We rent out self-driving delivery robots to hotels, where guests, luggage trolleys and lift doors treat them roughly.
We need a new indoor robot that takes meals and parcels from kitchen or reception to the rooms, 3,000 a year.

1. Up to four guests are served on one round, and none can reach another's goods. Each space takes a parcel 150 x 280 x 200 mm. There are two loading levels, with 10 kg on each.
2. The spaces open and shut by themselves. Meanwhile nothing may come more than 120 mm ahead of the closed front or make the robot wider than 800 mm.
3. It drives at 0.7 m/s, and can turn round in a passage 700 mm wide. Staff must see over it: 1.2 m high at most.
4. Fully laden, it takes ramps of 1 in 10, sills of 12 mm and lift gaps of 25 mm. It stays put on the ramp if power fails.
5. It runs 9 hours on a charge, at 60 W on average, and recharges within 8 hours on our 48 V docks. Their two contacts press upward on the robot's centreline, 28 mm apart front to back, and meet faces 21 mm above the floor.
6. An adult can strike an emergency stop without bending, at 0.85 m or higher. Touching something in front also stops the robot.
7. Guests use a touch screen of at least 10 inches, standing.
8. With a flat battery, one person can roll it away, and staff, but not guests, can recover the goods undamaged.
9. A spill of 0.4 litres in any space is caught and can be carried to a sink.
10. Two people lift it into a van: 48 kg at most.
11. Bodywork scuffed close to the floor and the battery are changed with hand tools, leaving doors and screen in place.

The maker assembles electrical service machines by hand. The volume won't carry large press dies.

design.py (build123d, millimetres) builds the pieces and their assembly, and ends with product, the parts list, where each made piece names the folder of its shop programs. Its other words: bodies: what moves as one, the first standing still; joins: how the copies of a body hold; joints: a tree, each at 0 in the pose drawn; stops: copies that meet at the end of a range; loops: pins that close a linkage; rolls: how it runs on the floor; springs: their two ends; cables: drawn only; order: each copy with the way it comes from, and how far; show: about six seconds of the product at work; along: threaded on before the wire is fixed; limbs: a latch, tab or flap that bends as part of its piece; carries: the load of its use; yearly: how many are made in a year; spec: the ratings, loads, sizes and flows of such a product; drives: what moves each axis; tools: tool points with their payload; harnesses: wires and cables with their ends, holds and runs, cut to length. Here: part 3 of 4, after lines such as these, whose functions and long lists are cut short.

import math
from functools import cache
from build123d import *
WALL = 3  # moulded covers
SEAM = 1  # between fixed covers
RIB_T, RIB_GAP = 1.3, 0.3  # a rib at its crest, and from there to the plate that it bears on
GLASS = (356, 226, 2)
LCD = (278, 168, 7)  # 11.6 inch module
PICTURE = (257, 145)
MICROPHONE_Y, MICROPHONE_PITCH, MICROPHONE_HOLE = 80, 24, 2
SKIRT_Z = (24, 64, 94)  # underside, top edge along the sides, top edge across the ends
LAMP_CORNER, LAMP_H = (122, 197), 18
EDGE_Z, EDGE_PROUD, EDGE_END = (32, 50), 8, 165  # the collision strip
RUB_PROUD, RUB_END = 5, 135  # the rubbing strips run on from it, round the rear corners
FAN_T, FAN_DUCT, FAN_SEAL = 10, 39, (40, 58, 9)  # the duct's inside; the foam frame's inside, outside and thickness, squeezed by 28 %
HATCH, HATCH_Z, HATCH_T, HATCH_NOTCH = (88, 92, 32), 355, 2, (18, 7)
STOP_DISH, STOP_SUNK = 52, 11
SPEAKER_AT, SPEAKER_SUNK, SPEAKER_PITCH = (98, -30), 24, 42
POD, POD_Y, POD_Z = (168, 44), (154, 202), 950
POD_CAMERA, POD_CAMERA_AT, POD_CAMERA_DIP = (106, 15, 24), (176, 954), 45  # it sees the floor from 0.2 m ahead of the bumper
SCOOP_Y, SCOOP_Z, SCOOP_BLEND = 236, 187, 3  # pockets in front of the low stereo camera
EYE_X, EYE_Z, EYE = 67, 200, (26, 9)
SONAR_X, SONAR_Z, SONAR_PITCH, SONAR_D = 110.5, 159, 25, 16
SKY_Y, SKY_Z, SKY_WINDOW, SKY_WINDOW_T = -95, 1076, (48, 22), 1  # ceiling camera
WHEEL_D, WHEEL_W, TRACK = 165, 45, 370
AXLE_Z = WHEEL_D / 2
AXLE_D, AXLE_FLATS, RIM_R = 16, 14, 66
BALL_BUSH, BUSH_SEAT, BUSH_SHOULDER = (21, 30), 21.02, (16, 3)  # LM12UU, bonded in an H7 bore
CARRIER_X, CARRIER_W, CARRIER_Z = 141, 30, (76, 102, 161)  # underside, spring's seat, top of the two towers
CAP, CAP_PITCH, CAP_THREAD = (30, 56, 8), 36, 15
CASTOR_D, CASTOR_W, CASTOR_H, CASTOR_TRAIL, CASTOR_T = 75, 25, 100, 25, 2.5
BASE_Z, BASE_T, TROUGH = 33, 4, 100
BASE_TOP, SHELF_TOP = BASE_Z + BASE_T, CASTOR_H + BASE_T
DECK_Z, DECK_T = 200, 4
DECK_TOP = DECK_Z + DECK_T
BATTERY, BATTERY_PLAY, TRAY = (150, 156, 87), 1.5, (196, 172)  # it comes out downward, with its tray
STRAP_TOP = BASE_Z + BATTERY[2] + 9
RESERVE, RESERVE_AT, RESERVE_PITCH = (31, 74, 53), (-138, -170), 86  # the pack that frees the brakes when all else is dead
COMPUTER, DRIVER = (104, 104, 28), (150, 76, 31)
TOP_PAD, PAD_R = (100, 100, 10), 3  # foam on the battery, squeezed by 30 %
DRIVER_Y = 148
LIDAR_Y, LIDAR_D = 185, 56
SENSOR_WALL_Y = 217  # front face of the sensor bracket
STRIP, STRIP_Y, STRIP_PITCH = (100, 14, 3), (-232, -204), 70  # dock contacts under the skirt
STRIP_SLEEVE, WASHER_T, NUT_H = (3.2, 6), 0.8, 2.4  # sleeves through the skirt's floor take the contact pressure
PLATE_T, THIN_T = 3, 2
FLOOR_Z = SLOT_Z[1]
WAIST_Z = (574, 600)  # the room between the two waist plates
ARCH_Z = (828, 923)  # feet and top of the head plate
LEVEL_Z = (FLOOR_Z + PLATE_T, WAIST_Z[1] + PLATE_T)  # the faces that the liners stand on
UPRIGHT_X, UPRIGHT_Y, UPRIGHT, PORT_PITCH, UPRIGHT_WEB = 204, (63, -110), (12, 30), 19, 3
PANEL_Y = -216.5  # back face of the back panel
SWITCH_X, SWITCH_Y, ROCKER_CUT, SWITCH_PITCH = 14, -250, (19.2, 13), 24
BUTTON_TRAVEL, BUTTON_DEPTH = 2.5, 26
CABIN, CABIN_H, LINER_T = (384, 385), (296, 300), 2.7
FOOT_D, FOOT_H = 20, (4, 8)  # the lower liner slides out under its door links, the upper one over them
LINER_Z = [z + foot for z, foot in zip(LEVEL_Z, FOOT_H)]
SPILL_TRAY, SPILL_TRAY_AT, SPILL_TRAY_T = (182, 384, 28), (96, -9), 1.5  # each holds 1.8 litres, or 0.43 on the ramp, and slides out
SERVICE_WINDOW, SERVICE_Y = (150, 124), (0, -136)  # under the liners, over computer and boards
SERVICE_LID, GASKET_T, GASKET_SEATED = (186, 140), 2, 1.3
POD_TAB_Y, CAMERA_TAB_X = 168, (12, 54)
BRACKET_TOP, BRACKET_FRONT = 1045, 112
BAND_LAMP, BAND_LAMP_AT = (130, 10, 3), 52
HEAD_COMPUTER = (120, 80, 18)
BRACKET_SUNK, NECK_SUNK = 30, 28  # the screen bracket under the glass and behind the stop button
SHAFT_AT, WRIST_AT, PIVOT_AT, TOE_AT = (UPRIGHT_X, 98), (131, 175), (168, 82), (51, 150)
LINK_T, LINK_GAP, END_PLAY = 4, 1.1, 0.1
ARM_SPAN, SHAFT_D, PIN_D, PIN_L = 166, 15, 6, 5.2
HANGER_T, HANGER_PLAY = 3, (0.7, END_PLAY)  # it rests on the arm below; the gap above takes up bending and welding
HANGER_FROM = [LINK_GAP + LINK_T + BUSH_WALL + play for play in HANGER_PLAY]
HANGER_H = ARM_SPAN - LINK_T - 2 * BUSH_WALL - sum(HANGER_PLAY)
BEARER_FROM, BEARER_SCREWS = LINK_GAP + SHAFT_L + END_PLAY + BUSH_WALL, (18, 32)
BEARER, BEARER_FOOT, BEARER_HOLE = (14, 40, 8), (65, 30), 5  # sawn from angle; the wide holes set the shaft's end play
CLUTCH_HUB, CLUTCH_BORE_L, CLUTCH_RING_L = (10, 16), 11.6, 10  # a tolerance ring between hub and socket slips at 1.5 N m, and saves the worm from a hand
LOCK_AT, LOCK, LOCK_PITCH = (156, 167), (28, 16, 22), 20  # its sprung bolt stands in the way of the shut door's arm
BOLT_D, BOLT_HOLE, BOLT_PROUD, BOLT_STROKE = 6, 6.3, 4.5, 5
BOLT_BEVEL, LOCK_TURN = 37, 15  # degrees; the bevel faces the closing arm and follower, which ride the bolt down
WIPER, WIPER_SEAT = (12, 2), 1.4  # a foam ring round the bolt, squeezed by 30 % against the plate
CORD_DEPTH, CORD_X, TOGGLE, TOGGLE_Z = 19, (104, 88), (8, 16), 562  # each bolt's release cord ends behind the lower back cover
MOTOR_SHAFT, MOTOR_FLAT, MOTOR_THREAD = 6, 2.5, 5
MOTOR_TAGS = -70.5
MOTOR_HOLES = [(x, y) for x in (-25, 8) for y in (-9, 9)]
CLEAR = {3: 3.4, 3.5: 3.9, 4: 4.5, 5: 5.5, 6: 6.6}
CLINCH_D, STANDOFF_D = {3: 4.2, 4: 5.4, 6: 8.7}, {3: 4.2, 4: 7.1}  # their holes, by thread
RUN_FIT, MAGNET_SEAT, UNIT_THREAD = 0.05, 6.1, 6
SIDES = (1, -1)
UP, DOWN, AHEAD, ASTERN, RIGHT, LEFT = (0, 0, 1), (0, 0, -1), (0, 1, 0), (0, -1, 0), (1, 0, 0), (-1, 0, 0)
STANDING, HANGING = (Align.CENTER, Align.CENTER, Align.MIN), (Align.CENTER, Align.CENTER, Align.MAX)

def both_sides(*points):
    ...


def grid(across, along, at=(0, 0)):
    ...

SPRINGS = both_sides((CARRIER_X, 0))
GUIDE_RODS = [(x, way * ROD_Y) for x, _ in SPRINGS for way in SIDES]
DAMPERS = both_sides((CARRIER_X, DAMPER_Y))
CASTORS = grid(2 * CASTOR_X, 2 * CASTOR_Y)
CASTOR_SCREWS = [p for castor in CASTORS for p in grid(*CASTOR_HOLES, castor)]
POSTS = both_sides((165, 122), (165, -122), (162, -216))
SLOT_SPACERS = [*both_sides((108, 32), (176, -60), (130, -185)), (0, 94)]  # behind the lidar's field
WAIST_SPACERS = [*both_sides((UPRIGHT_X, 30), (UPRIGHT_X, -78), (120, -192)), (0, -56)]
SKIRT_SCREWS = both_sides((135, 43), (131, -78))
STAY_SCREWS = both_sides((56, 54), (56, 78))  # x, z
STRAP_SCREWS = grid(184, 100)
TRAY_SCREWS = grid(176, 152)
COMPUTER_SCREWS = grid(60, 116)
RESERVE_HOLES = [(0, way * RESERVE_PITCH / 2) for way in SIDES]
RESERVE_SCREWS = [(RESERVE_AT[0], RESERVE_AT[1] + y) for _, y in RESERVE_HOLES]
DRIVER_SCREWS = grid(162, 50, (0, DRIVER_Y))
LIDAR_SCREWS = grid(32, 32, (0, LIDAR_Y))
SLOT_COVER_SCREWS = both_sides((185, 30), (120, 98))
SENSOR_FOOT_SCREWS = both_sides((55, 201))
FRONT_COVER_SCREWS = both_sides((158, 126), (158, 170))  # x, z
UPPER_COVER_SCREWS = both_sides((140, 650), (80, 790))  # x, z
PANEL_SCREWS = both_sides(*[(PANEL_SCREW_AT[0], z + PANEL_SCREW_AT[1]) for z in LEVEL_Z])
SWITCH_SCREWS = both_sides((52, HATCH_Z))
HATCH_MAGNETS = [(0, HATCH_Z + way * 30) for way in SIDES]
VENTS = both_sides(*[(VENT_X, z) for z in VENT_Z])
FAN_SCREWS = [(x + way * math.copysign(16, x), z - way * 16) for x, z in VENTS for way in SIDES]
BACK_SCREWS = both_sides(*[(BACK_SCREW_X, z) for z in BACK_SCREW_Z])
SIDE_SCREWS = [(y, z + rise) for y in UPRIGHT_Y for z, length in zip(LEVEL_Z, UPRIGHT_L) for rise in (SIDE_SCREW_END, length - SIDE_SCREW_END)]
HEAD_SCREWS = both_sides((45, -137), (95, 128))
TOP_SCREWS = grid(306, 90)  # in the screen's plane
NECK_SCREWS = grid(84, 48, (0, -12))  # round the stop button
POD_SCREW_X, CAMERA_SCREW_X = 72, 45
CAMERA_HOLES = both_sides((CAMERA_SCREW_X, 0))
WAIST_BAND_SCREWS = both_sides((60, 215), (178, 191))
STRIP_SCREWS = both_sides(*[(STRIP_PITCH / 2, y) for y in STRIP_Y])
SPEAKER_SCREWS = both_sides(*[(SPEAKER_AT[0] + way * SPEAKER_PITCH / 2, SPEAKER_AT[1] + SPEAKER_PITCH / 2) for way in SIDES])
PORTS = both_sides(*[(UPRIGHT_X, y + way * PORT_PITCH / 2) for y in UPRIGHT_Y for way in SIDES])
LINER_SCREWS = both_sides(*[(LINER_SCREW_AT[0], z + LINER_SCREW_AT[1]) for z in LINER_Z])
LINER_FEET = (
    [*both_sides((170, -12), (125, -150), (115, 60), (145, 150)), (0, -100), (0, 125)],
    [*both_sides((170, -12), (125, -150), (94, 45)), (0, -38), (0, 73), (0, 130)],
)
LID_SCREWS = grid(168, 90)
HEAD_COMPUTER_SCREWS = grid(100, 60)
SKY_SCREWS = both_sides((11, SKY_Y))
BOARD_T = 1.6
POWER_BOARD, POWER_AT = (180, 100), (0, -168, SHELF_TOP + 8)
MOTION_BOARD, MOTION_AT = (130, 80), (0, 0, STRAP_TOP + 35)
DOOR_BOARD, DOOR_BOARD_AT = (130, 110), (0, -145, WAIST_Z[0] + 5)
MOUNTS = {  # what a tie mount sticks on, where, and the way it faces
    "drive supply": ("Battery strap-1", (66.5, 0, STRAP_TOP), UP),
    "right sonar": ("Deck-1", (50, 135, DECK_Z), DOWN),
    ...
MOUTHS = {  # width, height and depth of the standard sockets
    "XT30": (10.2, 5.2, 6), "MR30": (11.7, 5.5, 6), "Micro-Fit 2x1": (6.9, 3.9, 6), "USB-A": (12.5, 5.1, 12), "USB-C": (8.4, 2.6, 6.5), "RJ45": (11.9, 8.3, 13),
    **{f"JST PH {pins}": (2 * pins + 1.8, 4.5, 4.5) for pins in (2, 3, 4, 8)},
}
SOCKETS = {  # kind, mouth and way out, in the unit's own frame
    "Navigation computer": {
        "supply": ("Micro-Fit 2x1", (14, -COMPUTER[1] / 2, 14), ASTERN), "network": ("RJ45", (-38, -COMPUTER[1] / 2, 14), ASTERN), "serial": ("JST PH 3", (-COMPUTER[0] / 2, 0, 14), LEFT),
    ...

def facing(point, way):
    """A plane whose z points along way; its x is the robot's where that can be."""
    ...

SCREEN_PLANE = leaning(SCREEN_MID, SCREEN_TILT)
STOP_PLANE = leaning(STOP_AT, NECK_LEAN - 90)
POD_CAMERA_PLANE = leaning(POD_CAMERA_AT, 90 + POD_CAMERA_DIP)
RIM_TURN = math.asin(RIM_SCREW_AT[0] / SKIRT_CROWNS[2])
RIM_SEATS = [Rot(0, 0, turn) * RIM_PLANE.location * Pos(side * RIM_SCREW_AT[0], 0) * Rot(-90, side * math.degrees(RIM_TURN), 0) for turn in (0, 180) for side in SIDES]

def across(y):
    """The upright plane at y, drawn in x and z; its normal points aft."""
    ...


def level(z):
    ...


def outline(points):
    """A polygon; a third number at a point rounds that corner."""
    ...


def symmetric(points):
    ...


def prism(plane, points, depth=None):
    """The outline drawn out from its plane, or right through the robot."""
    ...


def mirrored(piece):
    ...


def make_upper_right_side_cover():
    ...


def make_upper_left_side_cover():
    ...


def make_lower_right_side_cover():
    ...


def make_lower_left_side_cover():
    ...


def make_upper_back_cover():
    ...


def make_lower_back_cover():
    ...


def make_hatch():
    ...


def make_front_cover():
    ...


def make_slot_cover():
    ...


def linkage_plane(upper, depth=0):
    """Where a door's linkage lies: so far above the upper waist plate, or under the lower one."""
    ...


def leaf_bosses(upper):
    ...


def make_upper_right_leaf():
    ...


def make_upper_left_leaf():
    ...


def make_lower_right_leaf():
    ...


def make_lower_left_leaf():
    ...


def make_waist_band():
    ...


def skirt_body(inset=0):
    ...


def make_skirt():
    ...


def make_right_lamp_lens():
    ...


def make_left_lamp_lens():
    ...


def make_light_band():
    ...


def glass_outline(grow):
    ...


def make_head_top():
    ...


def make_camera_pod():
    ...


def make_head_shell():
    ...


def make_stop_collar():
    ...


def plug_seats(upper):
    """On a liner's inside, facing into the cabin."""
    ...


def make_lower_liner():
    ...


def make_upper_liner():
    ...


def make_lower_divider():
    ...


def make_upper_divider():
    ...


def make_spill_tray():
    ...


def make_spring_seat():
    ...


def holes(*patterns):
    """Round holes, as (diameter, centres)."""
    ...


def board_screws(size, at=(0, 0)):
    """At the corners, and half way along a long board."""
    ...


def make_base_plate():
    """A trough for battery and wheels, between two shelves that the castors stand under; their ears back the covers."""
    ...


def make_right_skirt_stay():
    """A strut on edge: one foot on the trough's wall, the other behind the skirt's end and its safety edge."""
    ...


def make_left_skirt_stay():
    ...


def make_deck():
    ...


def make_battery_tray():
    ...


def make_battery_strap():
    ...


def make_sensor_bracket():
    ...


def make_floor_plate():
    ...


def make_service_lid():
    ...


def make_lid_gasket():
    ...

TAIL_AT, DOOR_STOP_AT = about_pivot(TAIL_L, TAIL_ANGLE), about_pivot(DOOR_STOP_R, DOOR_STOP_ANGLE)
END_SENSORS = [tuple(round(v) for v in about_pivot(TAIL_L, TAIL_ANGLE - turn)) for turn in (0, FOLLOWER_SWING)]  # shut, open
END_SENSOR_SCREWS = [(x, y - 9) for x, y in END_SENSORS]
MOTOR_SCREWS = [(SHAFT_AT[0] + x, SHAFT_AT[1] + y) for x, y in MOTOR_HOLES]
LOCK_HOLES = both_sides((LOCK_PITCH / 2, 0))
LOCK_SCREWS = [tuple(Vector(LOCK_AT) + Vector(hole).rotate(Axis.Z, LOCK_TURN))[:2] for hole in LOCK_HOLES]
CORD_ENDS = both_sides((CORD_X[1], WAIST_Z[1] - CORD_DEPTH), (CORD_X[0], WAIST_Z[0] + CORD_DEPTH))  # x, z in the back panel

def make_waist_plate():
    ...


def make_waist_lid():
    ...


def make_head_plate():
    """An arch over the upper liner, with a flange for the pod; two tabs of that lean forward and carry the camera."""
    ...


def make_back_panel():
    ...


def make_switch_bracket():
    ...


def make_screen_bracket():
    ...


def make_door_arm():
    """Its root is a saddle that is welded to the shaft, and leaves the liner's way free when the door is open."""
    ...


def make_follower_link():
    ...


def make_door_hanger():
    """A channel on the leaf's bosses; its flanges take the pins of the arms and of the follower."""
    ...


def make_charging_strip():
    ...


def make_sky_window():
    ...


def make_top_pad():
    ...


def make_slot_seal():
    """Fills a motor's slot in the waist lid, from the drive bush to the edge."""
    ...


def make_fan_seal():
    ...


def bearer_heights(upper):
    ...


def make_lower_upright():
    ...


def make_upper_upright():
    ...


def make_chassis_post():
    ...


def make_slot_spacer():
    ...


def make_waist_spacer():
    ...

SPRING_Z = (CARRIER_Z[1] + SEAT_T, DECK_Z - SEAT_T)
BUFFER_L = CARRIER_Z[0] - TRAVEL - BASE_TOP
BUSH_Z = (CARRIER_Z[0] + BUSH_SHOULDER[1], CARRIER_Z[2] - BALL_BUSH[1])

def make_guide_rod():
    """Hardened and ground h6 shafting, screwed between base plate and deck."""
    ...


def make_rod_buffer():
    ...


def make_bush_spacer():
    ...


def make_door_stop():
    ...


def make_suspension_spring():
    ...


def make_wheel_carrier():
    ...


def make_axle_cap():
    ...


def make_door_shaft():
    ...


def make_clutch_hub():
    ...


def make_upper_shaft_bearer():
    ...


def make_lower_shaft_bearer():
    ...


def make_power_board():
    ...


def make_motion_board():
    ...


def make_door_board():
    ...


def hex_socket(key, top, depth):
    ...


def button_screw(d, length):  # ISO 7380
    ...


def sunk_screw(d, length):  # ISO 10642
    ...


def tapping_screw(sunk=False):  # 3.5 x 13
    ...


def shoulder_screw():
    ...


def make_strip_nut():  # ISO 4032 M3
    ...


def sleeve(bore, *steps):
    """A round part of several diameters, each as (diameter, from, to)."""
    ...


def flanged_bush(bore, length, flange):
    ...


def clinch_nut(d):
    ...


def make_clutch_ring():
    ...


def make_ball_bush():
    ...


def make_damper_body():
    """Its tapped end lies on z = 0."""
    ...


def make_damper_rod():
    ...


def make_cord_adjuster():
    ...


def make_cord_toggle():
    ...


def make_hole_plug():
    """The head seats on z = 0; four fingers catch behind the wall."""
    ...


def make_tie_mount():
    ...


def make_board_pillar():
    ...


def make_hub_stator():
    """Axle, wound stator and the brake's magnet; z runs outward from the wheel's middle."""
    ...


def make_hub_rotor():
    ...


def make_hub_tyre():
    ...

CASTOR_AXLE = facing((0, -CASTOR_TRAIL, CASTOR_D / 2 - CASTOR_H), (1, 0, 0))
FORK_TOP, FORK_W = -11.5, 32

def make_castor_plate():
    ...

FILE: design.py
def make_castor_fork():
    axle = CASTOR_AXLE.origin
    with BuildPart() as fork:
        add(prism(Plane.YZ, [(25, FORK_TOP), (-25, FORK_TOP), (axle.Y - 12, axle.Z - 11, 10), (axle.Y + 5, axle.Z - 11, 10), (25, FORK_TOP - 9)]))
        add(prism(Plane.XZ, symmetric([(FORK_W / 2 + CASTOR_T, FORK_TOP, 6), (FORK_W / 2 + CASTOR_T, -CASTOR_H), (FORK_W / 2, -CASTOR_H), (FORK_W / 2, FORK_TOP - CASTOR_T, 3.5)])), mode=Mode.INTERSECT)
        add(sleeve(0, (50, FORK_TOP, -7)))
        Cylinder(5.1, 16, align=HANGING, mode=Mode.SUBTRACT)
        with Locations(CASTOR_AXLE):
            Cylinder(4, FORK_W + 4 * CASTOR_T)
    return fork.part


def make_castor_wheel():
    half = [(4.1, FORK_W / 2 - 0.2), (9, FORK_W / 2 - 0.2), (9, 5), (25, 5), (28, CASTOR_W / 2), (CASTOR_D / 2, CASTOR_W / 2, 4)]
    with BuildPart() as wheel:
        with BuildSketch(Plane.XZ):
            add(outline([*half, *[(r, -z, *rest) for r, z, *rest in reversed(half)]]))
        revolve()
    return wheel.part


def case(size, tapped=(), radius=3):
    """A unit's housing, standing on z = 0, with M3 holes in that face."""
    with BuildPart() as box:
        with BuildSketch():
            RectangleRounded(*size[:2], radius)
        extrude(amount=size[2])
        if tapped:
            extrude(holes((3, tapped)), UNIT_THREAD, mode=Mode.SUBTRACT)
    return box.part


def mouths(unit):
    """The hollows of a unit's sockets."""
    with BuildPart() as hollows:
        for kind, at, out in SOCKETS[unit].values():
            with Locations(facing(at, out)), Locations((0, 1.4 if kind == "RJ45" else 0)):  # room for the latch
                Box(*MOUTHS[kind], align=HANGING)
    return hollows.part


def finned_unit(name, size, foot, screws, d):
    with BuildPart() as unit:
        add([case(size), case((*foot, 3))])
        add(mouths(name), mode=Mode.SUBTRACT)
        extrude(holes((CLEAR[d], screws)), 3, mode=Mode.SUBTRACT)
        with Locations((0, 0, size[2])), GridLocations(8, 0, int(size[0] / 8) - 1, 1):
            Box(4, size[1], 4, align=HANGING, mode=Mode.SUBTRACT)
    return unit.part


def make_navigation_computer():
    return finned_unit("Navigation computer", COMPUTER, (76, 126), COMPUTER_SCREWS, 3)


def make_wheel_driver():
    return finned_unit("Wheel driver", DRIVER, (174, 66), [(x, y - DRIVER_Y) for x, y in DRIVER_SCREWS], 4)


def make_reserve_pack():
    with BuildPart() as pack:
        add([case(RESERVE), case((RESERVE[0], RESERVE_PITCH + 12, 3))])
        extrude(holes((CLEAR[4], RESERVE_HOLES)), 3, mode=Mode.SUBTRACT)
    return pack.part


def make_head_computer():
    with BuildPart() as computer:
        add(case(HEAD_COMPUTER, HEAD_COMPUTER_SCREWS))
        add(mouths("Head computer"), mode=Mode.SUBTRACT)
    return computer.part


LIDAR_HOLES = [(x, y - LIDAR_Y) for x, y in LIDAR_SCREWS]
SKY_HOLES = [(x, 0) for x, _ in SKY_SCREWS]


def make_lidar():
    with BuildPart() as lidar:
        with BuildSketch(Plane.XZ):
            add(outline([(0, 0), (LIDAR_D / 2, 0), (LIDAR_D / 2, 21, 3), (23, 21), (21, 46, 4), (0, 46)]))
        revolve()
        extrude(holes((3, LIDAR_HOLES)), UNIT_THREAD, mode=Mode.SUBTRACT)
        add(mouths("Lidar"), mode=Mode.SUBTRACT)
    return lidar.part


def make_low_camera():
    with BuildPart() as camera:
        add(case((2 * EYE_X + EYE[0] + 4, 18, SCOOP_Y - WALL - 0.5 - SENSOR_WALL_Y), CAMERA_HOLES))
        with BuildSketch(), Locations(*both_sides((EYE_X, 0))):
            SlotOverall(*EYE)
        extrude(amount=SCOOP_Y - SENSOR_WALL_Y)
        add(mouths("Low camera"), mode=Mode.SUBTRACT)
    return camera.part


def make_sky_camera():
    with BuildPart() as camera:
        add([case((32, 24, 14), SKY_HOLES), sleeve(0, (12, 14, 25))])
        add(mouths("Sky camera"), mode=Mode.SUBTRACT)
    return camera.part


def make_sonar():
    with BuildPart() as sonar:
        add(case((46, 22, 20), [(0, 0)]))
        with GridLocations(SONAR_PITCH, 0, 2, 1):
            Cylinder(SONAR_D / 2, 42, align=STANDING)
        add(mouths("Sonar"), mode=Mode.SUBTRACT)
    return sonar.part


def skirt_strip(inner, outer, heights, zone):
    with BuildPart() as strip:
        add(prism(level(heights[0]), zone, heights[1] - heights[0]))
        add(skirt_body(outer), mode=Mode.INTERSECT)
        add(skirt_body(inner), mode=Mode.SUBTRACT)
    return strip.part


def make_safety_edge():
    return skirt_strip(-0.05, -EDGE_PROUD, EDGE_Z, symmetric([(260, EDGE_END), (260, 300)]))


def make_right_rub_strip():
    return skirt_strip(-0.05, -RUB_PROUD, EDGE_Z, [(RUB_END, -300), (260, -300), (260, EDGE_END - SEAM), (RUB_END, EDGE_END - SEAM)])


LAMP_STRIP_AT, LAMP_STRIP_Z = (LAMP_CORNER[0] + 14, LAMP_CORNER[1] + 12), (81, 89)


def make_right_lamp_strip():
    x, y = LAMP_STRIP_AT
    return skirt_strip(WALL + 3, WALL + 0.05, LAMP_STRIP_Z, [(x, y), (300, y), (300, 300), (x, 300)])


def make_screen_glass():
    with BuildPart() as glass:
        with BuildSketch():
            add(glass_outline(0))
            Rectangle(*PICTURE, mode=Mode.SUBTRACT)
            with Locations((0, MICROPHONE_Y)), GridLocations(MICROPHONE_PITCH, 0, 6, 1):
                Circle(MICROPHONE_HOLE / 2, mode=Mode.SUBTRACT)
        extrude(amount=-GLASS[2])
    return glass.part


def make_screen_panel():
    with BuildPart() as panel:
        Box(*PICTURE, GLASS[2], align=HANGING)
        with Locations((0, 0, -GLASS[2])):
            Box(*LCD, align=HANGING)
    return panel.part


def make_speaker():
    """52 mm, the front of its flange on z = 0."""
    with BuildPart() as speaker:
        with BuildSketch():
            RectangleRounded(52, 52, 5)
            add(holes((CLEAR[3.5], grid(SPEAKER_PITCH, SPEAKER_PITCH))), mode=Mode.SUBTRACT)
        extrude(amount=-2)
        Cone(17, 24, 18, align=HANGING)
        add(sleeve(0, (40, -32, -18)))
        Cone(7, 21, 9, align=HANGING, mode=Mode.SUBTRACT)
    return speaker.part


def make_fan_frame():
    with BuildPart() as frame:
        with BuildSketch():
            RectangleRounded(40, 40, 3)
            add(holes((37.4, [(0, 0)]), (3.5, grid(32, 32))), mode=Mode.SUBTRACT)
        extrude(amount=FAN_T)
        with Locations((0, 0, FAN_T)), PolarLocations(10, 3):
            Box(19, 2.5, 2, align=HANGING)
        add(sleeve(0, (21, 8, FAN_T), (6, 2, 8)))
    return frame.part


def make_fan_rotor():
    with BuildPart() as rotor:
        add(sleeve(0, (21, 0.8, 7.8)))
        with Locations((0, 0, 4.3)), PolarLocations(13.5, 7):
            Box(8.6, 8, 0.7, rotation=(40, 0, 0))
        add(sleeve(0, (6.1, 1.9, 8)), mode=Mode.SUBTRACT)
    return rotor.part


def make_door_gear_motor():
    """46 x 32 worm gearbox, its mounting face on z = 0, with the motor can and its tags at -x."""
    with BuildPart() as motor:
        with Locations((-8.5, 0, -25)):
            add(case((46, 32, 25)))
        with Locations(facing((-31.5, 0, -12.5), (-1, 0, 0))):
            add(sleeve(0, (24.4, 0, 31), (9.8, 31, 33.4)))
        with Locations(*[(MOTOR_TAGS + 4, way * 8, -12.5) for way in SIDES]):
            Box(8, 0.5, 2.8)
        Cylinder(5, 0.8, align=STANDING)
        Cylinder(3.05, 60, mode=Mode.SUBTRACT)
        extrude(holes((3, MOTOR_HOLES)), -MOTOR_THREAD, mode=Mode.SUBTRACT)
    return motor.part


def make_door_motor_shaft():
    with BuildPart() as shaft:
        add(sleeve(0, (MOTOR_SHAFT, -25, 14)))
        chamfer(shaft.edges().filter_by(GeomType.CIRCLE), 0.4)
        with Locations((MOTOR_FLAT + 3, 0, 14)):
            Box(6, 6, 11, align=HANGING, mode=Mode.SUBTRACT)
    return shaft.part


def make_door_lock():
    with BuildPart() as lock:
        add(case(LOCK, LOCK_HOLES, 1))
        add(sleeve(0, (WIPER[0], 0, WIPER_SEAT), (BOLT_D + 2 * RUN_FIT, 0, CORD_DEPTH + 1)), mode=Mode.SUBTRACT)
        with Locations(facing((0, 0, CORD_DEPTH), LEFT)):  # the release cord's way out
            Cylinder(0.9, LOCK[0], align=STANDING, mode=Mode.SUBTRACT)
    return lock.part


BOLT_TAIL = CORD_DEPTH - BOLT_STROKE - 2


def make_lock_plunger():
    bevel = math.radians(BOLT_BEVEL)
    with BuildPart() as plunger:
        add(sleeve(0, (BOLT_D, -PLATE_T - BOLT_PROUD, BOLT_TAIL)))
        split(bisect_by=Plane((BOLT_D / 2, 0, -PLATE_T - 0.3), z_dir=(math.sin(bevel), 0, -math.cos(bevel))), keep=Keep.BOTTOM)
    return plunger.part


def make_end_sensor():
    with BuildPart() as sensor:
        with BuildSketch(), Locations((0, -8)):
            RectangleRounded(11, 24, 2)
            with Locations((0, -1)):
                Circle(CLEAR[3] / 2, mode=Mode.SUBTRACT)
        extrude(amount=3)
    return sensor.part


def make_stop_body():
    with BuildPart() as body:
        add(sleeve(0, (20, 0, 5), (16, -9.5, 0)))
        Cylinder(6.7, 5, align=STANDING, mode=Mode.SUBTRACT)
    return body.part


def make_stop_button():
    with BuildPart() as head:
        add(sleeve(0, (30, 13, 27), (13.1, 4.2, 13)))
        fillet(head.edges().sort_by(Axis.Z)[-1], 7)
    return head.part


STOP_TAGS = [(x, y, -34) for y in (6.6, 0, -6.6) for x in (4.4, -4.4)]


def make_stop_contacts():
    with BuildPart() as contacts:
        with Locations((0, 0, -28)):
            add(case((18, 18, 18.5), radius=2))
        with Locations(*STOP_TAGS):
            Box(2.8, 0.5, 6, align=STANDING)
    return contacts.part


BUTTON_TAGS = both_sides((4, 0, -BUTTON_DEPTH - 7))


def make_release_switch():
    """For a 16 mm hole; its head seats on z = 0."""
    with BuildPart() as switch:
        add(sleeve(0, (18, 0, 2), (16, -15, 0), (14, -BUTTON_DEPTH, -15)))
        chamfer(switch.edges().sort_by(Axis.Z)[-1], 0.8)
        add(sleeve(0, (12.2, -0.5 - BUTTON_TRAVEL, 2)), mode=Mode.SUBTRACT)
        with Locations(*BUTTON_TAGS):
            Box(0.5, 2.8, 7, align=STANDING)
    return switch.part


def make_release_nut():
    with BuildPart() as nut:
        add(hex_socket(18, -THIN_T, 3))
        Hole(8)
    return nut.part


def make_rocker_switch():
    with BuildPart() as switch:
        add(case((21, 15, 2), radius=1))
        Box(ROCKER_CUT[0] - 0.2, ROCKER_CUT[1] - 0.2, 12.5, align=HANGING)
        add(prism(across(5), [(-7, 2), (7, 2), (7, 5.5), (0, 3.5), (-7, 3)], 10))
        add(prism(across(2.5), symmetric([(ROCKER_CUT[0] / 2 + 0.5, -THIN_T), (ROCKER_CUT[0] / 2 - 0.2, -8)]), 5))  # its catches
        with Locations((0, 0, -12.5), (7, 0, -12.5)):
            Box(0.8, 4.8, 7.5, align=HANGING)
    return switch.part


def make_charge_socket():
    """GX16, two pins; the panel's back lies on z = 0."""
    with BuildPart() as socket:
        add(sleeve(0, (16, -7.5, 11.5), (19, -2.5, 0)))
        add(sleeve(0, (13.2, 2, 12)), mode=Mode.SUBTRACT)
        with GridLocations(7.6, 0, 2, 1):
            add(sleeve(0, (2, -12, 9)))
    return socket.part


def make_socket_nut():
    with BuildPart() as nut:
        add(hex_socket(19, THIN_T + 3, 3))
        Hole(8)
    return nut.part


# ================================================================ where the copies stand
DOORS = {"upper right": (True, 1), "upper left": (True, -1), "lower right": (False, 1), "lower left": (False, -1)}
WHEELS = {"right": 1, "left": -1}
CORNERS = ["front right", "front left", "rear right", "rear left"]
CABINS = ["Lower", "Upper"]
HERE, HALF_TURN, FLIP = Location(), Rot(0, 0, 180), Rot(180, 0, 0)


def at_height(spots, z, way=UP):
    return [facing((x, y, z), way).location for x, y in spots]


def at_depth(spots, y, way=ASTERN):
    return [facing((x, y, z), way).location for x, z in spots]


def on_plane(plane, spots, flipped=False):
    return [plane.location * Pos(*spot) * (FLIP if flipped else HERE) for spot in spots]

def on_doors(*pins, keyed=False):
    """For each door, places on upright axes, given as (spot, depth, 1 away from the waist or -1 toward it)."""
    return [Plane(linkage_plane(upper, depth).from_local_coords((side * x, y)), AHEAD if keyed else (side, 0, 0), (0, 0, way if upper else -way)).location for upper, side in DOORS.values() for (x, y), depth, way in pins]


def lock_places():
    return [Pos(place.position) * Rot(0, 0, side * LOCK_TURN) * Pos(-place.position) * place for place, (_, side) in zip(on_doors((LOCK_AT, -PLATE_T, -1)), DOORS.values())]


def flat_on_doors(spot, *depths):
    """For each door, places of a piece that is turned over for the left side."""
    return [linkage_plane(upper, depth).location * Pos(side * spot[0], spot[1]) * Rot(0, 90 - 90 * side, 0) for upper, side in DOORS.values() for depth in depths]


def on_hangers(places):
    """Places on the doors whose depths count from the hanger's near flange."""
    return [Pos(0, 0, HANGER_FROM[1] if place.position.Z > WAIST_Z[1] else -HANGER_FROM[0]) * place for place in places]


ARM_FACE, FAR_ARM_FACE = LINK_GAP + LINK_T, LINK_GAP + ARM_SPAN
WAIST_UNDER = WAIST_Z[0] - PLATE_T
STRIP_NUT_Z = SKIRT_Z[0] + WALL + WASHER_T
BEARER_FACE = UPRIGHT_Y[0] + UPRIGHT[1] / 2 + BEARER[2]
STOP_SEAT = STOP_PLANE.offset(1.5 - STOP_SUNK).location
BRACKET_UNDER = SCREEN_PLANE.offset(-BRACKET_SUNK - THIN_T)
POWER_SCREWS, DOOR_BOARD_SCREWS = board_screws(POWER_BOARD, POWER_AT), board_screws(DOOR_BOARD, DOOR_BOARD_AT)


def end_sensor_places(spots, lift=0):
    return [linkage_plane(upper, -PLATE_T - lift).location * Pos(side * x, y) * Rot(0, 180 * upper, 0) for upper, side in DOORS.values() for x, y in spots]


PLACES = {
    "Board standoff": at_height(POWER_SCREWS, CASTOR_H),
    "Castor nut": at_height(CASTOR_SCREWS, SHELF_TOP),
    "Castor plate": at_height(CASTORS, CASTOR_H),
    "Castor wheel": [place * CASTOR_AXLE.location for place in at_height(CASTORS, CASTOR_H)],
    "Castor screw": at_height(CASTOR_SCREWS, CASTOR_H - CASTOR_T, DOWN),
    "Guide rod": at_height(GUIDE_RODS, BASE_TOP),
    "Rod screw": at_height(GUIDE_RODS, DECK_TOP) + at_height(GUIDE_RODS, BASE_Z, DOWN),
    "Rod buffer": at_height(GUIDE_RODS, DECK_Z - BUFFER_L) + at_height(GUIDE_RODS, BASE_TOP),
    "Wheel carrier": at_height(SPRINGS, 0),
    "Ball bush": [Pos(x, y, z) for x, y in GUIDE_RODS for z in BUSH_Z],
    "Bush spacer": at_height(GUIDE_RODS, BUSH_Z[0] + BALL_BUSH[1]),
    "Damper body": at_height(DAMPERS, DECK_Z, DOWN),
    "Damper rod": at_height(DAMPERS, CARRIER_Z[1]),
    "Damper screw": at_height(DAMPERS, DECK_TOP),
    "Hub stator": [facing((side * TRACK / 2, 0, AXLE_Z), (side, 0, 0)).location for side in SIDES],
    "Axle cap": at_height(SPRINGS, AXLE_Z - AXLE_FLATS / 2, DOWN),
    "Cap screw": at_height(grid(2 * CARRIER_X, CAP_PITCH), AXLE_Z - AXLE_FLATS / 2 - CAP[2], DOWN),
    "Spring seat": at_height(SPRINGS, CARRIER_Z[1]) + at_height(SPRINGS, DECK_Z, DOWN),
    "Seat screw": at_height(SPRINGS, SPRING_Z[0]) + at_height(SPRINGS, SPRING_Z[1], DOWN),
    "Suspension spring": at_height(SPRINGS, SPRING_Z[0]),
    "Stay screw": at_depth(STAY_SCREWS, TROUGH + THIN_T, AHEAD) + at_depth(STAY_SCREWS, -TROUGH - THIN_T),
    "Stay nut": [seat * Pos(0, 0, -(WALL + THIN_T + RIB_GAP) * math.cos(RIM_TURN)) * FLIP for seat in RIM_SEATS],
    "Rim screw": RIM_SEATS,
    "Chassis post": at_height(POSTS, SHELF_TOP),
    "Post screw": at_height(POSTS, CASTOR_H, DOWN) + at_height(POSTS, DECK_TOP),
    "Tray screw": at_height(TRAY_SCREWS, BASE_Z - THIN_T, DOWN),
    "Strap nut": at_height(COMPUTER_SCREWS + board_screws(MOTION_BOARD), STRAP_TOP - THIN_T, DOWN),
    "Strap screw": at_height(STRAP_SCREWS, BASE_TOP + THIN_T),
    "Computer screw": at_height(COMPUTER_SCREWS, STRAP_TOP + 3),
    "Board pillar": at_height(board_screws(MOTION_BOARD), STRAP_TOP),
    "Board screw": [place for spots, at in ((POWER_SCREWS, POWER_AT), (board_screws(MOTION_BOARD), MOTION_AT), (DOOR_BOARD_SCREWS, DOOR_BOARD_AT)) for place in at_height(spots, at[2] + BOARD_T)],
    "Driver screw": at_height(DRIVER_SCREWS, SHELF_TOP + 3),
    "Reserve screw": at_height(RESERVE_SCREWS, SHELF_TOP + 3),
    "Lidar screw": at_height(LIDAR_SCREWS, DECK_Z, DOWN),
    "Slot cover screw": at_height(SLOT_COVER_SCREWS, DECK_Z, DOWN),
    "Slot spacer": at_height(SLOT_SPACERS, DECK_TOP),
    "Spacer screw": at_height(SLOT_SPACERS, DECK_Z, DOWN) + at_height(SLOT_SPACERS, LEVEL_Z[0]) + at_height(WAIST_SPACERS, WAIST_UNDER, DOWN) + at_height(WAIST_SPACERS, LEVEL_Z[1]),
    "Sonar": at_depth(both_sides((SONAR_X, SONAR_Z)), SENSOR_WALL_Y, AHEAD),
    "Sensor screw": at_depth(both_sides((CAMERA_SCREW_X, EYE_Z), (SONAR_X, SONAR_Z)), SENSOR_WALL_Y - THIN_T),
    "Front cover screw": at_depth(FRONT_COVER_SCREWS, SENSOR_WALL_Y - THIN_T),
    "Bracket nut": at_height(SENSOR_FOOT_SCREWS, SHELF_TOP + THIN_T),
    "Bracket screw": at_height(SENSOR_FOOT_SCREWS, CASTOR_H, DOWN),
    "Lower upright": [Pos(side * UPRIGHT_X, y, LEVEL_Z[0]) * Rot(0, 0, 90 - 90 * side) for y in UPRIGHT_Y for side in SIDES],
    "Upper upright": [Pos(side * UPRIGHT_X, y, LEVEL_Z[1]) * Rot(0, 0, 90 - 90 * side) for y in UPRIGHT_Y for side in SIDES],
    "Upright screw": at_height(PORTS, FLOOR_Z, DOWN) + at_height(PORTS, WAIST_Z[0]) + at_height(PORTS, WAIST_Z[1], DOWN) + at_height(PORTS, ARCH_Z[0] + THIN_T),
    "Waist spacer": at_height(WAIST_SPACERS, WAIST_Z[0]),
    "Door board standoff": at_height(DOOR_BOARD_SCREWS, WAIST_UNDER),
    "Band screw": at_height(WAIST_BAND_SCREWS, WAIST_UNDER, DOWN),
    "Door gear motor": on_doors((SHAFT_AT, -PLATE_T, 1)),
    "Door motor shaft": on_doors((SHAFT_AT, -PLATE_T, 1), keyed=True),
    "Motor screw": on_doors(*[(spot, 0, 1) for spot in MOTOR_SCREWS]),
    "Slot seal": on_doors((SHAFT_AT, -PLATE_T, 1))[:2],
    "Door lock": lock_places(),
    "Lock screw": on_doors(*[(spot, 0, 1) for spot in LOCK_SCREWS]),
    "End sensor": end_sensor_places(END_SENSORS),
    "End sensor screw": end_sensor_places(END_SENSOR_SCREWS, 3),
    "Door shaft": on_doors((SHAFT_AT, LINK_GAP, 1), keyed=True),
    "Clutch hub": on_doors((SHAFT_AT, 0, 1), keyed=True),
    "Pivot standoff": on_doors((PIVOT_AT, 0, -1), (DOOR_STOP_AT, 0, -1)),
    "Door stop pin": on_doors((DOOR_STOP_AT, 0, 1)),
    "Door arm": flat_on_doors(SHAFT_AT, LINK_GAP + LINK_T / 2, FAR_ARM_FACE + LINK_T / 2),
    "Follower link": flat_on_doors(PIVOT_AT, LINK_GAP + LINK_T / 2),
    "Link magnet": on_doors((TAIL_AT, LINK_GAP, 1)),
    "Link bush": on_doors((PIVOT_AT, LINK_GAP, -1)),
    "Pivot screw": on_doors((PIVOT_AT, 0, 1)),
    "Door hanger": on_hangers(flat_on_doors((0, 0), HANGER_H / 2)),
    "Hanger bush": on_hangers(on_doors((WRIST_AT, 0, -1), (WRIST_AT, HANGER_H, 1), (TOE_AT, 0, -1))),
    "Wrist screw": on_doors((WRIST_AT, ARM_FACE, 1), (WRIST_AT, FAR_ARM_FACE, -1), (TOE_AT, ARM_FACE, 1)),
    "Leaf insert": [facing((side * p.X, p.Y, p.Z), ASTERN).location for upper, side in DOORS.values() for p in leaf_bosses(upper)],
    "Leaf screw": [facing((side * p.X, p.Y - HANGER_T, p.Z), ASTERN).location for upper, side in DOORS.values() for p in leaf_bosses(upper)],
    "Upper shaft bearer": on_plane(linkage_plane(True, BEARER_FROM), both_sides(SHAFT_AT)),
    "Lower shaft bearer": [place * Rot(0, 180, 0) for place in on_plane(linkage_plane(False, BEARER_FROM), both_sides(SHAFT_AT))],
    "Shaft bush": on_doors((SHAFT_AT, BEARER_FROM, -1)),
    "Bearer screw": at_depth([(side * UPRIGHT_X, LEVEL_Z[upper] + z) for upper, side in DOORS.values() for z in bearer_heights(upper)], BEARER_FACE, AHEAD),
    "Panel screw": at_depth(PANEL_SCREWS, PANEL_Y + THIN_T + PLATE_T, AHEAD),
    "Panel nut": at_depth(PANEL_SCREWS + LINER_SCREWS + CORD_ENDS, PANEL_Y) + at_depth(BACK_SCREWS + SWITCH_SCREWS, PANEL_Y + THIN_T, AHEAD),
    "Cord adjuster": at_depth(CORD_ENDS, PANEL_Y + THIN_T, AHEAD),
    "Cord toggle": [Pos(x, PANEL_Y - 14, TOGGLE_Z) for x, _ in CORD_ENDS],
    "Fan nut": at_depth(FAN_SCREWS, PANEL_Y + THIN_T, AHEAD),
    "Fan frame": at_depth(VENTS, PANEL_Y),
    "Fan screw": at_depth(FAN_SCREWS, PANEL_Y - FAN_T),
    "Fan seal": at_depth(VENTS, PANEL_Y + THIN_T, AHEAD),
    "Switch screw": at_depth(SWITCH_SCREWS, PANEL_Y - THIN_T),
    "Lid gasket": [Pos(0, y, z) for y, z in zip(SERVICE_Y, LEVEL_Z)],
    "Service lid": [Pos(0, y, z + GASKET_SEATED) for y, z in zip(SERVICE_Y, LEVEL_Z)],
    "Lid screw": [Pos(u, y + v, z + GASKET_SEATED + THIN_T) for y, z in zip(SERVICE_Y, LEVEL_Z) for u, v in LID_SCREWS],
    "Hole plug": [Pos(0, 0, LINER_Z[upper]) * seat.location for upper in (False, True) for seat in plug_seats(upper)],
    "Spill tray": [Pos(side * SPILL_TRAY_AT[0], SPILL_TRAY_AT[1], z + LINER_T) for z in LINER_Z for side in SIDES],
    "Lower liner foot": at_height(LINER_FEET[0], LEVEL_Z[0], DOWN),
    "Upper liner foot": at_height(LINER_FEET[1], LEVEL_Z[1], DOWN),
    "Liner screw": at_depth(LINER_SCREWS, PANEL_Y + THIN_T + LINER_T, AHEAD),
    "Camera screw": on_plane(POD_CAMERA_PLANE.offset(-THIN_T), CAMERA_HOLES, True) + at_height(SKY_SCREWS, BRACKET_TOP - THIN_T, DOWN),
    "Pod screw": at_depth(both_sides((POD_SCREW_X, POD_Z)), POD_TAB_Y - THIN_T),
    "Clinch nut": at_height(HEAD_SCREWS, ARCH_Z[1] + THIN_T),
    "Head screw": at_height(HEAD_SCREWS, ARCH_Z[1] - THIN_T, DOWN),
    "Head computer screw": on_plane(SCREEN_PLANE.offset(-BRACKET_SUNK), HEAD_COMPUTER_SCREWS),
    "Head top screw": on_plane(BRACKET_UNDER, TOP_SCREWS, True),
    "Head shell screw": on_plane(STOP_PLANE.offset(-NECK_SUNK - THIN_T), NECK_SCREWS, True),
    "Speaker": on_plane(STOP_PLANE.offset(-SPEAKER_SUNK), both_sides(SPEAKER_AT)),
    "Speaker screw": on_plane(STOP_PLANE.offset(-SPEAKER_SUNK - 2), SPEAKER_SCREWS, True),
    "Side cover screw": [facing((side * (UPRIGHT_X + UPRIGHT[0] / 2 - UPRIGHT_WEB), y, z), (-side, 0, 0)).location for side in SIDES for y, z in SIDE_SCREWS],
    "Upper cover screw": at_depth(UPPER_COVER_SCREWS, PANEL_Y + THIN_T, AHEAD),
    "Back cover screw": at_depth(BACK_SCREWS, PANEL_Y - WALL),
    "Hatch magnet": at_depth(HATCH_MAGNETS, SWITCH_Y),
    "Charging strip": at_height([(0, y) for y in STRIP_Y], SKIRT_Z[0], DOWN),
    "Strip screw": at_height(STRIP_SCREWS, SKIRT_Z[0] - STRIP[2], DOWN),
    "Strip sleeve": at_height(STRIP_SCREWS, SKIRT_Z[0]),
    "Strip washer": at_height(STRIP_SCREWS, SKIRT_Z[0] + WALL),
    "Strip nut": at_height(STRIP_SCREWS, STRIP_NUT_Z),
    "Terminal washer": at_height(STRIP_SCREWS[1::2], STRIP_NUT_Z + NUT_H + WASHER_T),  # each ring terminal lies between a strip nut and this spring washer
    "Terminal nut": at_height(STRIP_SCREWS[1::2], STRIP_NUT_Z + NUT_H + 2 * WASHER_T),
    "Skirt screw": at_height(SKIRT_SCREWS, BASE_Z - WALL, DOWN),
    "Tie mount": [facing(at, way).location for _, at, way in MOUNTS.values()],
    "Battery": [Pos(0, 0, BASE_Z)],
    "Reserve pack": [Pos(*RESERVE_AT, SHELF_TOP)],
    "Navigation computer": [Pos(0, 0, STRAP_TOP)],
    "Wheel driver": [Pos(0, DRIVER_Y, SHELF_TOP)],
    "Lidar": [Pos(0, LIDAR_Y, DECK_TOP)],
    "Low camera": at_depth([(0, EYE_Z)], SENSOR_WALL_Y, AHEAD),
    "Pod camera": [POD_CAMERA_PLANE.location],
    "Sky camera": [Pos(0, SKY_Y, BRACKET_TOP)],
    "Head computer": [BRACKET_UNDER.location * FLIP],
    "Screen panel": [SCREEN_PLANE.location],
    "Band lamp": on_plane(STOP_PLANE.offset(-NECK_SUNK), [(0, BAND_LAMP_AT)]),
    "Stop contacts": [STOP_SEAT],
    "Main switch": at_depth([(SWITCH_X, HATCH_Z + SWITCH_PITCH / 2)], SWITCH_Y),
    "Release switch": at_depth([(SWITCH_X, HATCH_Z - SWITCH_PITCH / 2)], SWITCH_Y),
    "Charge socket": at_depth([(-SWITCH_X, HATCH_Z)], SWITCH_Y + THIN_T),
}


def placed(piece, places):
    return [place * piece for place in PLACES[places]]


if __name__ == "__main__":
    assembly = Compound(children=[
        HERE * make_base_plate(),  # Base plate-1
        *placed(make_castor_plate(), "Castor plate"),  # Castor plate
        *placed(make_castor_fork(), "Castor plate"),  # Castor fork
        *placed(make_castor_wheel(), "Castor wheel"),  # Castor wheel
        *placed(button_screw(6, 12), "Castor screw"),  # Castor screw
        *placed(clinch_nut(6), "Castor nut"),  # Castor nut
        *placed(make_guide_rod(), "Guide rod"),  # Guide rod
        *placed(button_screw(6, 16), "Rod screw"),  # Rod screw
        *placed(make_rod_buffer(), "Rod buffer"),  # Rod buffer
        *placed(make_wheel_carrier(), "Wheel carrier"),  # Wheel carrier
        *placed(make_ball_bush(), "Ball bush"),  # Ball bush
        *placed(make_bush_spacer(), "Bush spacer"),  # Bush spacer
        *placed(make_damper_body(), "Damper body"),  # Damper body
        *placed(make_damper_rod(), "Damper rod"),  # Damper rod
        *placed(button_screw(5, 12), "Damper screw"),  # Damper screw
        *placed(make_hub_stator(), "Hub stator"),  # Hub stator
        *placed(make_hub_rotor(), "Hub stator"),  # Hub rotor
        *placed(make_hub_tyre(), "Hub stator"),  # Hub tyre
        *placed(make_axle_cap(), "Axle cap"),  # Axle cap
        *placed(button_screw(6, 20), "Cap screw"),  # Cap screw
        *placed(make_spring_seat(), "Spring seat"),  # Spring seat
        *placed(button_screw(4, 10), "Seat screw"),  # Seat screw
        *placed(make_suspension_spring(), "Suspension spring"),  # Suspension spring
        *[turn * make_right_skirt_stay() for turn in (HERE, HALF_TURN)],  # Right skirt stay
        *[turn * make_left_skirt_stay() for turn in (HERE, HALF_TURN)],  # Left skirt stay
        *placed(clinch_nut(3), "Stay nut"),  # Stay nut
        *placed(button_screw(4, 8), "Stay screw"),  # Stay screw
        *placed(make_chassis_post(), "Chassis post"),  # Chassis post
        *placed(button_screw(5, 12), "Post screw"),  # Post screw
        Pos(0, 0, BASE_Z - THIN_T) * make_battery_tray(),  # Battery tray-1
        *placed(button_screw(4, 8), "Tray screw"),  # Tray screw
        *placed(case(BATTERY, radius=6), "Battery"),  # Battery
        Pos(0, 0, STRAP_TOP - THIN_T - TOP_PAD[2]) * make_top_pad(),  # Top pad-1
        HERE * make_battery_strap(),  # Battery strap-1
        *placed(button_screw(4, 8), "Strap screw"),  # Strap screw
        *placed(clinch_nut(3), "Strap nut"),  # Strap nut
        *placed(make_navigation_computer(), "Navigation computer"),  # Navigation computer
        *placed(button_screw(3, 8), "Computer screw"),  # Computer screw
        *placed(make_board_pillar(), "Board pillar"),  # Board pillar
        Pos(*MOTION_AT) * make_motion_board(),  # Motion board-1
        *placed(sleeve(3, (STANDOFF_D[3], 0, POWER_AT[2] - CASTOR_H)), "Board standoff"),  # Board standoff
        Pos(*POWER_AT) * make_power_board(),  # Power board-1
        *placed(button_screw(3, 6), "Board screw"),  # Board screw
        *placed(make_wheel_driver(), "Wheel driver"),  # Wheel driver
        *placed(button_screw(4, 8), "Driver screw"),  # Driver screw
        *placed(make_reserve_pack(), "Reserve pack"),  # Reserve pack
        *placed(button_screw(4, 8), "Reserve screw"),  # Reserve screw
        Pos(0, 0, DECK_Z) * make_deck(),  # Deck-1
        *placed(make_lidar(), "Lidar"),  # Lidar
        *placed(button_screw(3, 8), "Lidar screw"),  # Lidar screw
        HERE * make_slot_cover(),  # Slot cover-1
        *placed(tapping_screw(), "Slot cover screw"),  # Slot cover screw
        *placed(make_slot_spacer(), "Slot spacer"),  # Slot spacer
        *placed(button_screw(5, 12), "Spacer screw"),  # Spacer screw
        HERE * make_sensor_bracket(),  # Sensor bracket-1
        *placed(make_low_camera(), "Low camera"),  # Low camera
        *placed(make_sonar(), "Sonar"),  # Sonar
        *placed(button_screw(3, 6), "Sensor screw"),  # Sensor screw
        HERE * make_front_cover(),  # Front cover-1
        *placed(tapping_screw(), "Front cover screw"),  # Front cover screw
        *placed(button_screw(4, 8), "Bracket screw"),  # Bracket screw
        *placed(clinch_nut(4), "Bracket nut"),  # Bracket nut
        Pos(0, 0, FLOOR_Z) * make_floor_plate(),  # Floor plate-1
        *placed(make_lower_upright(), "Lower upright"),  # Lower upright
        *placed(make_upper_upright(), "Upper upright"),  # Upper upright
        *placed(button_screw(4, 12), "Upright screw"),  # Upright screw
        Pos(0, 0, WAIST_UNDER) * make_waist_plate(),  # Waist plate-1
        *placed(make_waist_spacer(), "Waist spacer"),  # Waist spacer
        *placed(sleeve(3, (STANDOFF_D[3], 0, DOOR_BOARD_AT[2] - WAIST_UNDER)), "Door board standoff"),  # Door board standoff
        Pos(*DOOR_BOARD_AT) * make_door_board(),  # Door board-1
        HERE * make_waist_band(),  # Waist band-1
        *placed(tapping_screw(sunk=True), "Band screw"),  # Band screw
        Pos(0, 0, WAIST_Z[1]) * make_waist_lid(),  # Waist lid-1
        *placed(make_door_gear_motor(), "Door gear motor"),  # Door gear motor
        *placed(make_door_motor_shaft(), "Door motor shaft"),  # Door motor shaft
        *placed(sunk_screw(3, 6), "Motor screw"),  # Motor screw
        *placed(make_slot_seal(), "Slot seal"),  # Slot seal
        *placed(make_door_lock(), "Door lock"),  # Door lock
        *placed(make_lock_plunger(), "Door lock"),  # Lock plunger
        *placed(sleeve(BOLT_D, (WIPER[0], WIPER_SEAT - WIPER[1], WIPER_SEAT)), "Door lock"),  # Lock wiper
        *placed(sunk_screw(3, 8), "Lock screw"),  # Lock screw
        *placed(make_end_sensor(), "End sensor"),  # End sensor
        *placed(button_screw(3, 6), "End sensor screw"),  # End sensor screw
        *placed(make_door_shaft(), "Door shaft"),  # Door shaft
        *placed(make_clutch_hub(), "Clutch hub"),  # Clutch hub
        *placed(make_clutch_ring(), "Clutch hub"),  # Clutch ring
        *placed(flanged_bush(CLUTCH_HUB[0], 4, 18), "Clutch hub"),  # Drive bush
        *placed(sleeve(4, (STANDOFF_D[4], 0, 6)), "Pivot standoff"),  # Pivot standoff
        *placed(shoulder_screw(), "Door stop pin"),  # Door stop pin
        *placed(make_door_stop(), "Door stop pin"),  # Door stop
        *placed(make_door_arm(), "Door arm"),  # Door arm
        *placed(make_follower_link(), "Follower link"),  # Follower link
        *placed(sleeve(0, (6, 0, 3)), "Link magnet"),  # Link magnet
        *placed(flanged_bush(PIN_D, 4, 12), "Link bush"),  # Link bush
        *placed(shoulder_screw(), "Pivot screw"),  # Pivot screw
        *placed(make_upper_shaft_bearer(), "Upper shaft bearer"),  # Upper shaft bearer
        *placed(make_lower_shaft_bearer(), "Lower shaft bearer"),  # Lower shaft bearer
        *placed(flanged_bush(PIN_D, 4, 12), "Shaft bush"),  # Shaft bush
        *placed(button_screw(4, 20), "Bearer screw"),  # Bearer screw
        *placed(make_door_hanger(), "Door hanger"),  # Door hanger
        *placed(flanged_bush(PIN_D, 4, 12), "Hanger bush"),  # Hanger bush
        *placed(shoulder_screw(), "Wrist screw"),  # Wrist screw
        HERE * make_upper_right_leaf(),  # Upper right leaf-1
        HERE * make_upper_left_leaf(),  # Upper left leaf-1
        HERE * make_lower_right_leaf(),  # Lower right leaf-1
        HERE * make_lower_left_leaf(),  # Lower left leaf-1
        *placed(sleeve(4, (5, -6, 0)), "Leaf insert"),  # Leaf insert
        *placed(button_screw(4, 8), "Leaf screw"),  # Leaf screw
        HERE * make_head_plate(),  # Head plate-1
        across(PANEL_Y + THIN_T).location * make_back_panel(),  # Back panel-1
        *placed(button_screw(4, 8), "Panel screw"),  # Panel screw
        *placed(clinch_nut(4), "Panel nut"),  # Panel nut
        *placed(make_cord_adjuster(), "Cord adjuster"),  # Cord adjuster
        *placed(make_cord_toggle(), "Cord toggle"),  # Cord toggle
        *placed(clinch_nut(3), "Fan nut"),  # Fan nut
        *placed(make_fan_frame(), "Fan frame"),  # Fan frame
        *placed(make_fan_rotor(), "Fan frame"),  # Fan rotor
        *placed(button_screw(3, 16), "Fan screw"),  # Fan screw
        *placed(make_fan_seal(), "Fan seal"),  # Fan seal
        Pos(0, 0, HATCH_Z) * make_switch_bracket(),  # Switch bracket-1
        *placed(button_screw(4, 8), "Switch screw"),  # Switch screw
        *placed(make_rocker_switch(), "Main switch"),  # Main switch
        *placed(make_release_switch(), "Release switch"),  # Release switch
        *placed(sleeve(0, (12, -0.5, 5)), "Release switch"),  # Release button
        *placed(make_release_nut(), "Release switch"),  # Release nut
        *placed(make_charge_socket(), "Charge socket"),  # Charge socket
        *placed(make_socket_nut(), "Charge socket"),  # Socket nut
        *placed(make_lid_gasket(), "Lid gasket"),  # Lid gasket
        *placed(make_service_lid(), "Service lid"),  # Service lid
        *placed(sunk_screw(3, 8), "Lid screw"),  # Lid screw
        *placed(sleeve(0, (FOOT_D, -FOOT_H[0], 0)), "Lower liner foot"),  # Lower liner foot
        *placed(sleeve(0, (FOOT_D, -FOOT_H[1], 0)), "Upper liner foot"),  # Upper liner foot
        Pos(0, 0, LINER_Z[0]) * make_lower_liner(),  # Lower liner-1
        Pos(0, 0, LINER_Z[1]) * make_upper_liner(),  # Upper liner-1
        *placed(button_screw(4, 8), "Liner screw"),  # Liner screw
        *placed(make_hole_plug(), "Hole plug"),  # Hole plug
        *placed(make_spill_tray(), "Spill tray"),  # Spill tray
        Pos(0, 0, LINER_Z[0]) * make_lower_divider(),  # Lower divider-1
        Pos(0, 0, LINER_Z[1]) * make_upper_divider(),  # Upper divider-1
        *placed(case(POD_CAMERA, CAMERA_HOLES), "Pod camera"),  # Pod camera
        *placed(make_sky_camera(), "Sky camera"),  # Sky camera
        *placed(button_screw(3, 6), "Camera screw"),  # Camera screw
        HERE * make_camera_pod(),  # Camera pod-1
        *placed(tapping_screw(), "Pod screw"),  # Pod screw
        HERE * make_screen_bracket(),  # Screen bracket-1
        *placed(clinch_nut(4), "Clinch nut"),  # Clinch nut
        *placed(button_screw(4, 8), "Head screw"),  # Head screw
        *placed(make_head_computer(), "Head computer"),  # Head computer
        *placed(button_screw(3, 6), "Head computer screw"),  # Head computer screw
        *placed(case(BAND_LAMP, radius=1), "Band lamp"),  # Band lamp
        HERE * make_head_top(),  # Head top-1
        *placed(tapping_screw(), "Head top screw"),  # Head top screw
        *placed(make_screen_glass(), "Screen panel"),  # Screen glass
        *placed(make_screen_panel(), "Screen panel"),  # Screen panel
        Pos(0, SKY_Y, SKY_Z) * make_sky_window(),  # Sky window-1
        HERE * make_light_band(),  # Light band-1
        HERE * make_head_shell(),  # Head shell-1
        *placed(tapping_screw(), "Head shell screw"),  # Head shell screw
        *placed(make_speaker(), "Speaker"),  # Speaker
        *placed(tapping_screw(), "Speaker screw"),  # Speaker screw
        STOP_PLANE.location * make_stop_collar(),  # Stop collar-1
        STOP_SEAT * make_stop_body(),  # Stop body-1
        STOP_SEAT * make_stop_button(),  # Stop button-1
        STOP_SEAT * sleeve(16, (20, -7.5, -3.5)),  # Stop nut-1
        STOP_SEAT * make_stop_contacts(),  # Stop contacts-1
        HERE * make_upper_right_side_cover(),  # Upper right side cover-1
        HERE * make_upper_left_side_cover(),  # Upper left side cover-1
        HERE * make_lower_right_side_cover(),  # Lower right side cover-1
        HERE * make_lower_left_side_cover(),  # Lower left side cover-1
        *placed(tapping_screw(), "Side cover screw"),  # Side cover screw
        HERE * make_upper_back_cover(),  # Upper back cover-1
        *placed(tapping_screw(), "Upper cover screw"),  # Upper cover screw
        HERE * make_lower_back_cover(),  # Lower back cover-1
        *placed(button_screw(4, 8), "Back cover screw"),  # Back cover screw
        HERE * make_hatch(),  # Hatch-1
        *placed(sleeve(0, (6, 0, 3)), "Hatch magnet"),  # Hatch magnet
        HERE * make_skirt(),  # Skirt-1
        *placed(button_screw(4, 8), "Skirt screw"),  # Skirt screw
        *placed(sunk_screw(3, 8), "Rim screw"),  # Rim screw
        *[turn * make_right_lamp_lens() for turn in (HERE, HALF_TURN)],  # Right lamp lens
        *[turn * make_left_lamp_lens() for turn in (HERE, HALF_TURN)],  # Left lamp lens
        *[turn * make_right_lamp_strip() for turn in (HERE, HALF_TURN)],  # Right lamp strip
        *[turn * mirrored(make_right_lamp_strip()) for turn in (HERE, HALF_TURN)],  # Left lamp strip
        HERE * make_safety_edge(),  # Safety edge-1
        HERE * make_right_rub_strip(),  # Right rub strip-1
        HERE * mirrored(make_right_rub_strip()),  # Left rub strip-1
        *placed(make_charging_strip(), "Charging strip"),  # Charging strip
        *placed(sunk_screw(3, 16), "Strip screw"),  # Strip screw
        *placed(sleeve(STRIP_SLEEVE[0], (STRIP_SLEEVE[1], 0, WALL)), "Strip sleeve"),  # Strip sleeve
        *placed(sleeve(3.2, (9, 0, WASHER_T)), "Strip washer"),  # Strip washer
        *placed(make_strip_nut(), "Strip nut"),  # Strip nut

        *placed(sleeve(3.1, (6.2, 0, WASHER_T)), "Terminal washer"),  # Terminal washer
        *placed(make_strip_nut(), "Terminal nut"),  # Terminal nut
        *placed(make_tie_mount(), "Tie mount"),  # Tie mount
    ])


# ================================================================ the product
WHITE, BLACK, ZINC, BARE = "#ecebe8 plastic", "#1b1b1c plastic", "zinc steel", "aluminium"
STEEL, SHEET_ALLOY, BAR_ALLOY = "mild steel S235", "aluminium 5052-H32", "aluminium 6061-T6"
MADE = [
    ("PC-ABS", WHITE, ["Upper back cover", "Lower back cover", "Hatch", "Front cover", "Head top", "Head shell", *[f"{door.capitalize()} {kind}" for kind in ("side cover", "leaf") for door in DOORS]]),
    ("ABS", BLACK, ["Skirt", "Waist band", "Camera pod", "Spring seat"]),
    ("ABS", "#8e8d8b plastic", ["Slot cover", "Spill tray"]),
    ("ABS", "#b9babc plastic", ["Lower liner", "Upper liner", "Lower divider", "Upper divider"]),
    ("ABS", "#d9822b plastic", ["Stop collar"]),
    ("PC", "#8f909c plastic", ["Light band"]),
    ("PC", "#1d2033 plastic", ["Right lamp lens", "Left lamp lens"]),
    ("acrylic", BLACK, ["Sky window"]),
    (STEEL, "black paint", ["Base plate"]),
    (SHEET_ALLOY, "black paint", ["Deck"]),
    (STEEL, ZINC, ["Axle cap", "Battery strap", "Battery tray", "Sensor bracket", "Switch bracket", "Door arm", "Follower link", "Door shaft"]),
    (STEEL, ZINC, ["Right skirt stay", "Left skirt stay"]),
    ("hardened shaft steel", "ground steel", ["Guide rod"]),
    (SHEET_ALLOY, "#8e8d8b paint", ["Floor plate"]),
    (SHEET_ALLOY, BARE, ["Waist plate", "Waist lid", "Service lid", "Head plate", "Back panel", "Screen bracket", "Door hanger"]),
    (BAR_ALLOY, BARE, ["Wheel carrier", "Bush spacer", "Chassis post", "Slot spacer", "Waist spacer"]),
    ("aluminium 6063-T6", BARE, ["Lower upright", "Upper upright", "Upper shaft bearer", "Lower shaft bearer"]),
    ("spring steel", "blackened steel", ["Suspension spring"]),
    ("rubber NR", "black rubber", ["Door stop", "Rod buffer"]),
    ("rubber EPDM", "black rubber", ["Slot seal"]),
    ("foam", "black rubber", ["Top pad", "Fan seal", "Lid gasket"]),
    ("sintered steel", "steel", ["Clutch hub"]),
    ("FR4", "green plastic", ["Power board", "Motion board", "Door board"]),
    ("copper", "nickel", ["Charging strip"]),
]
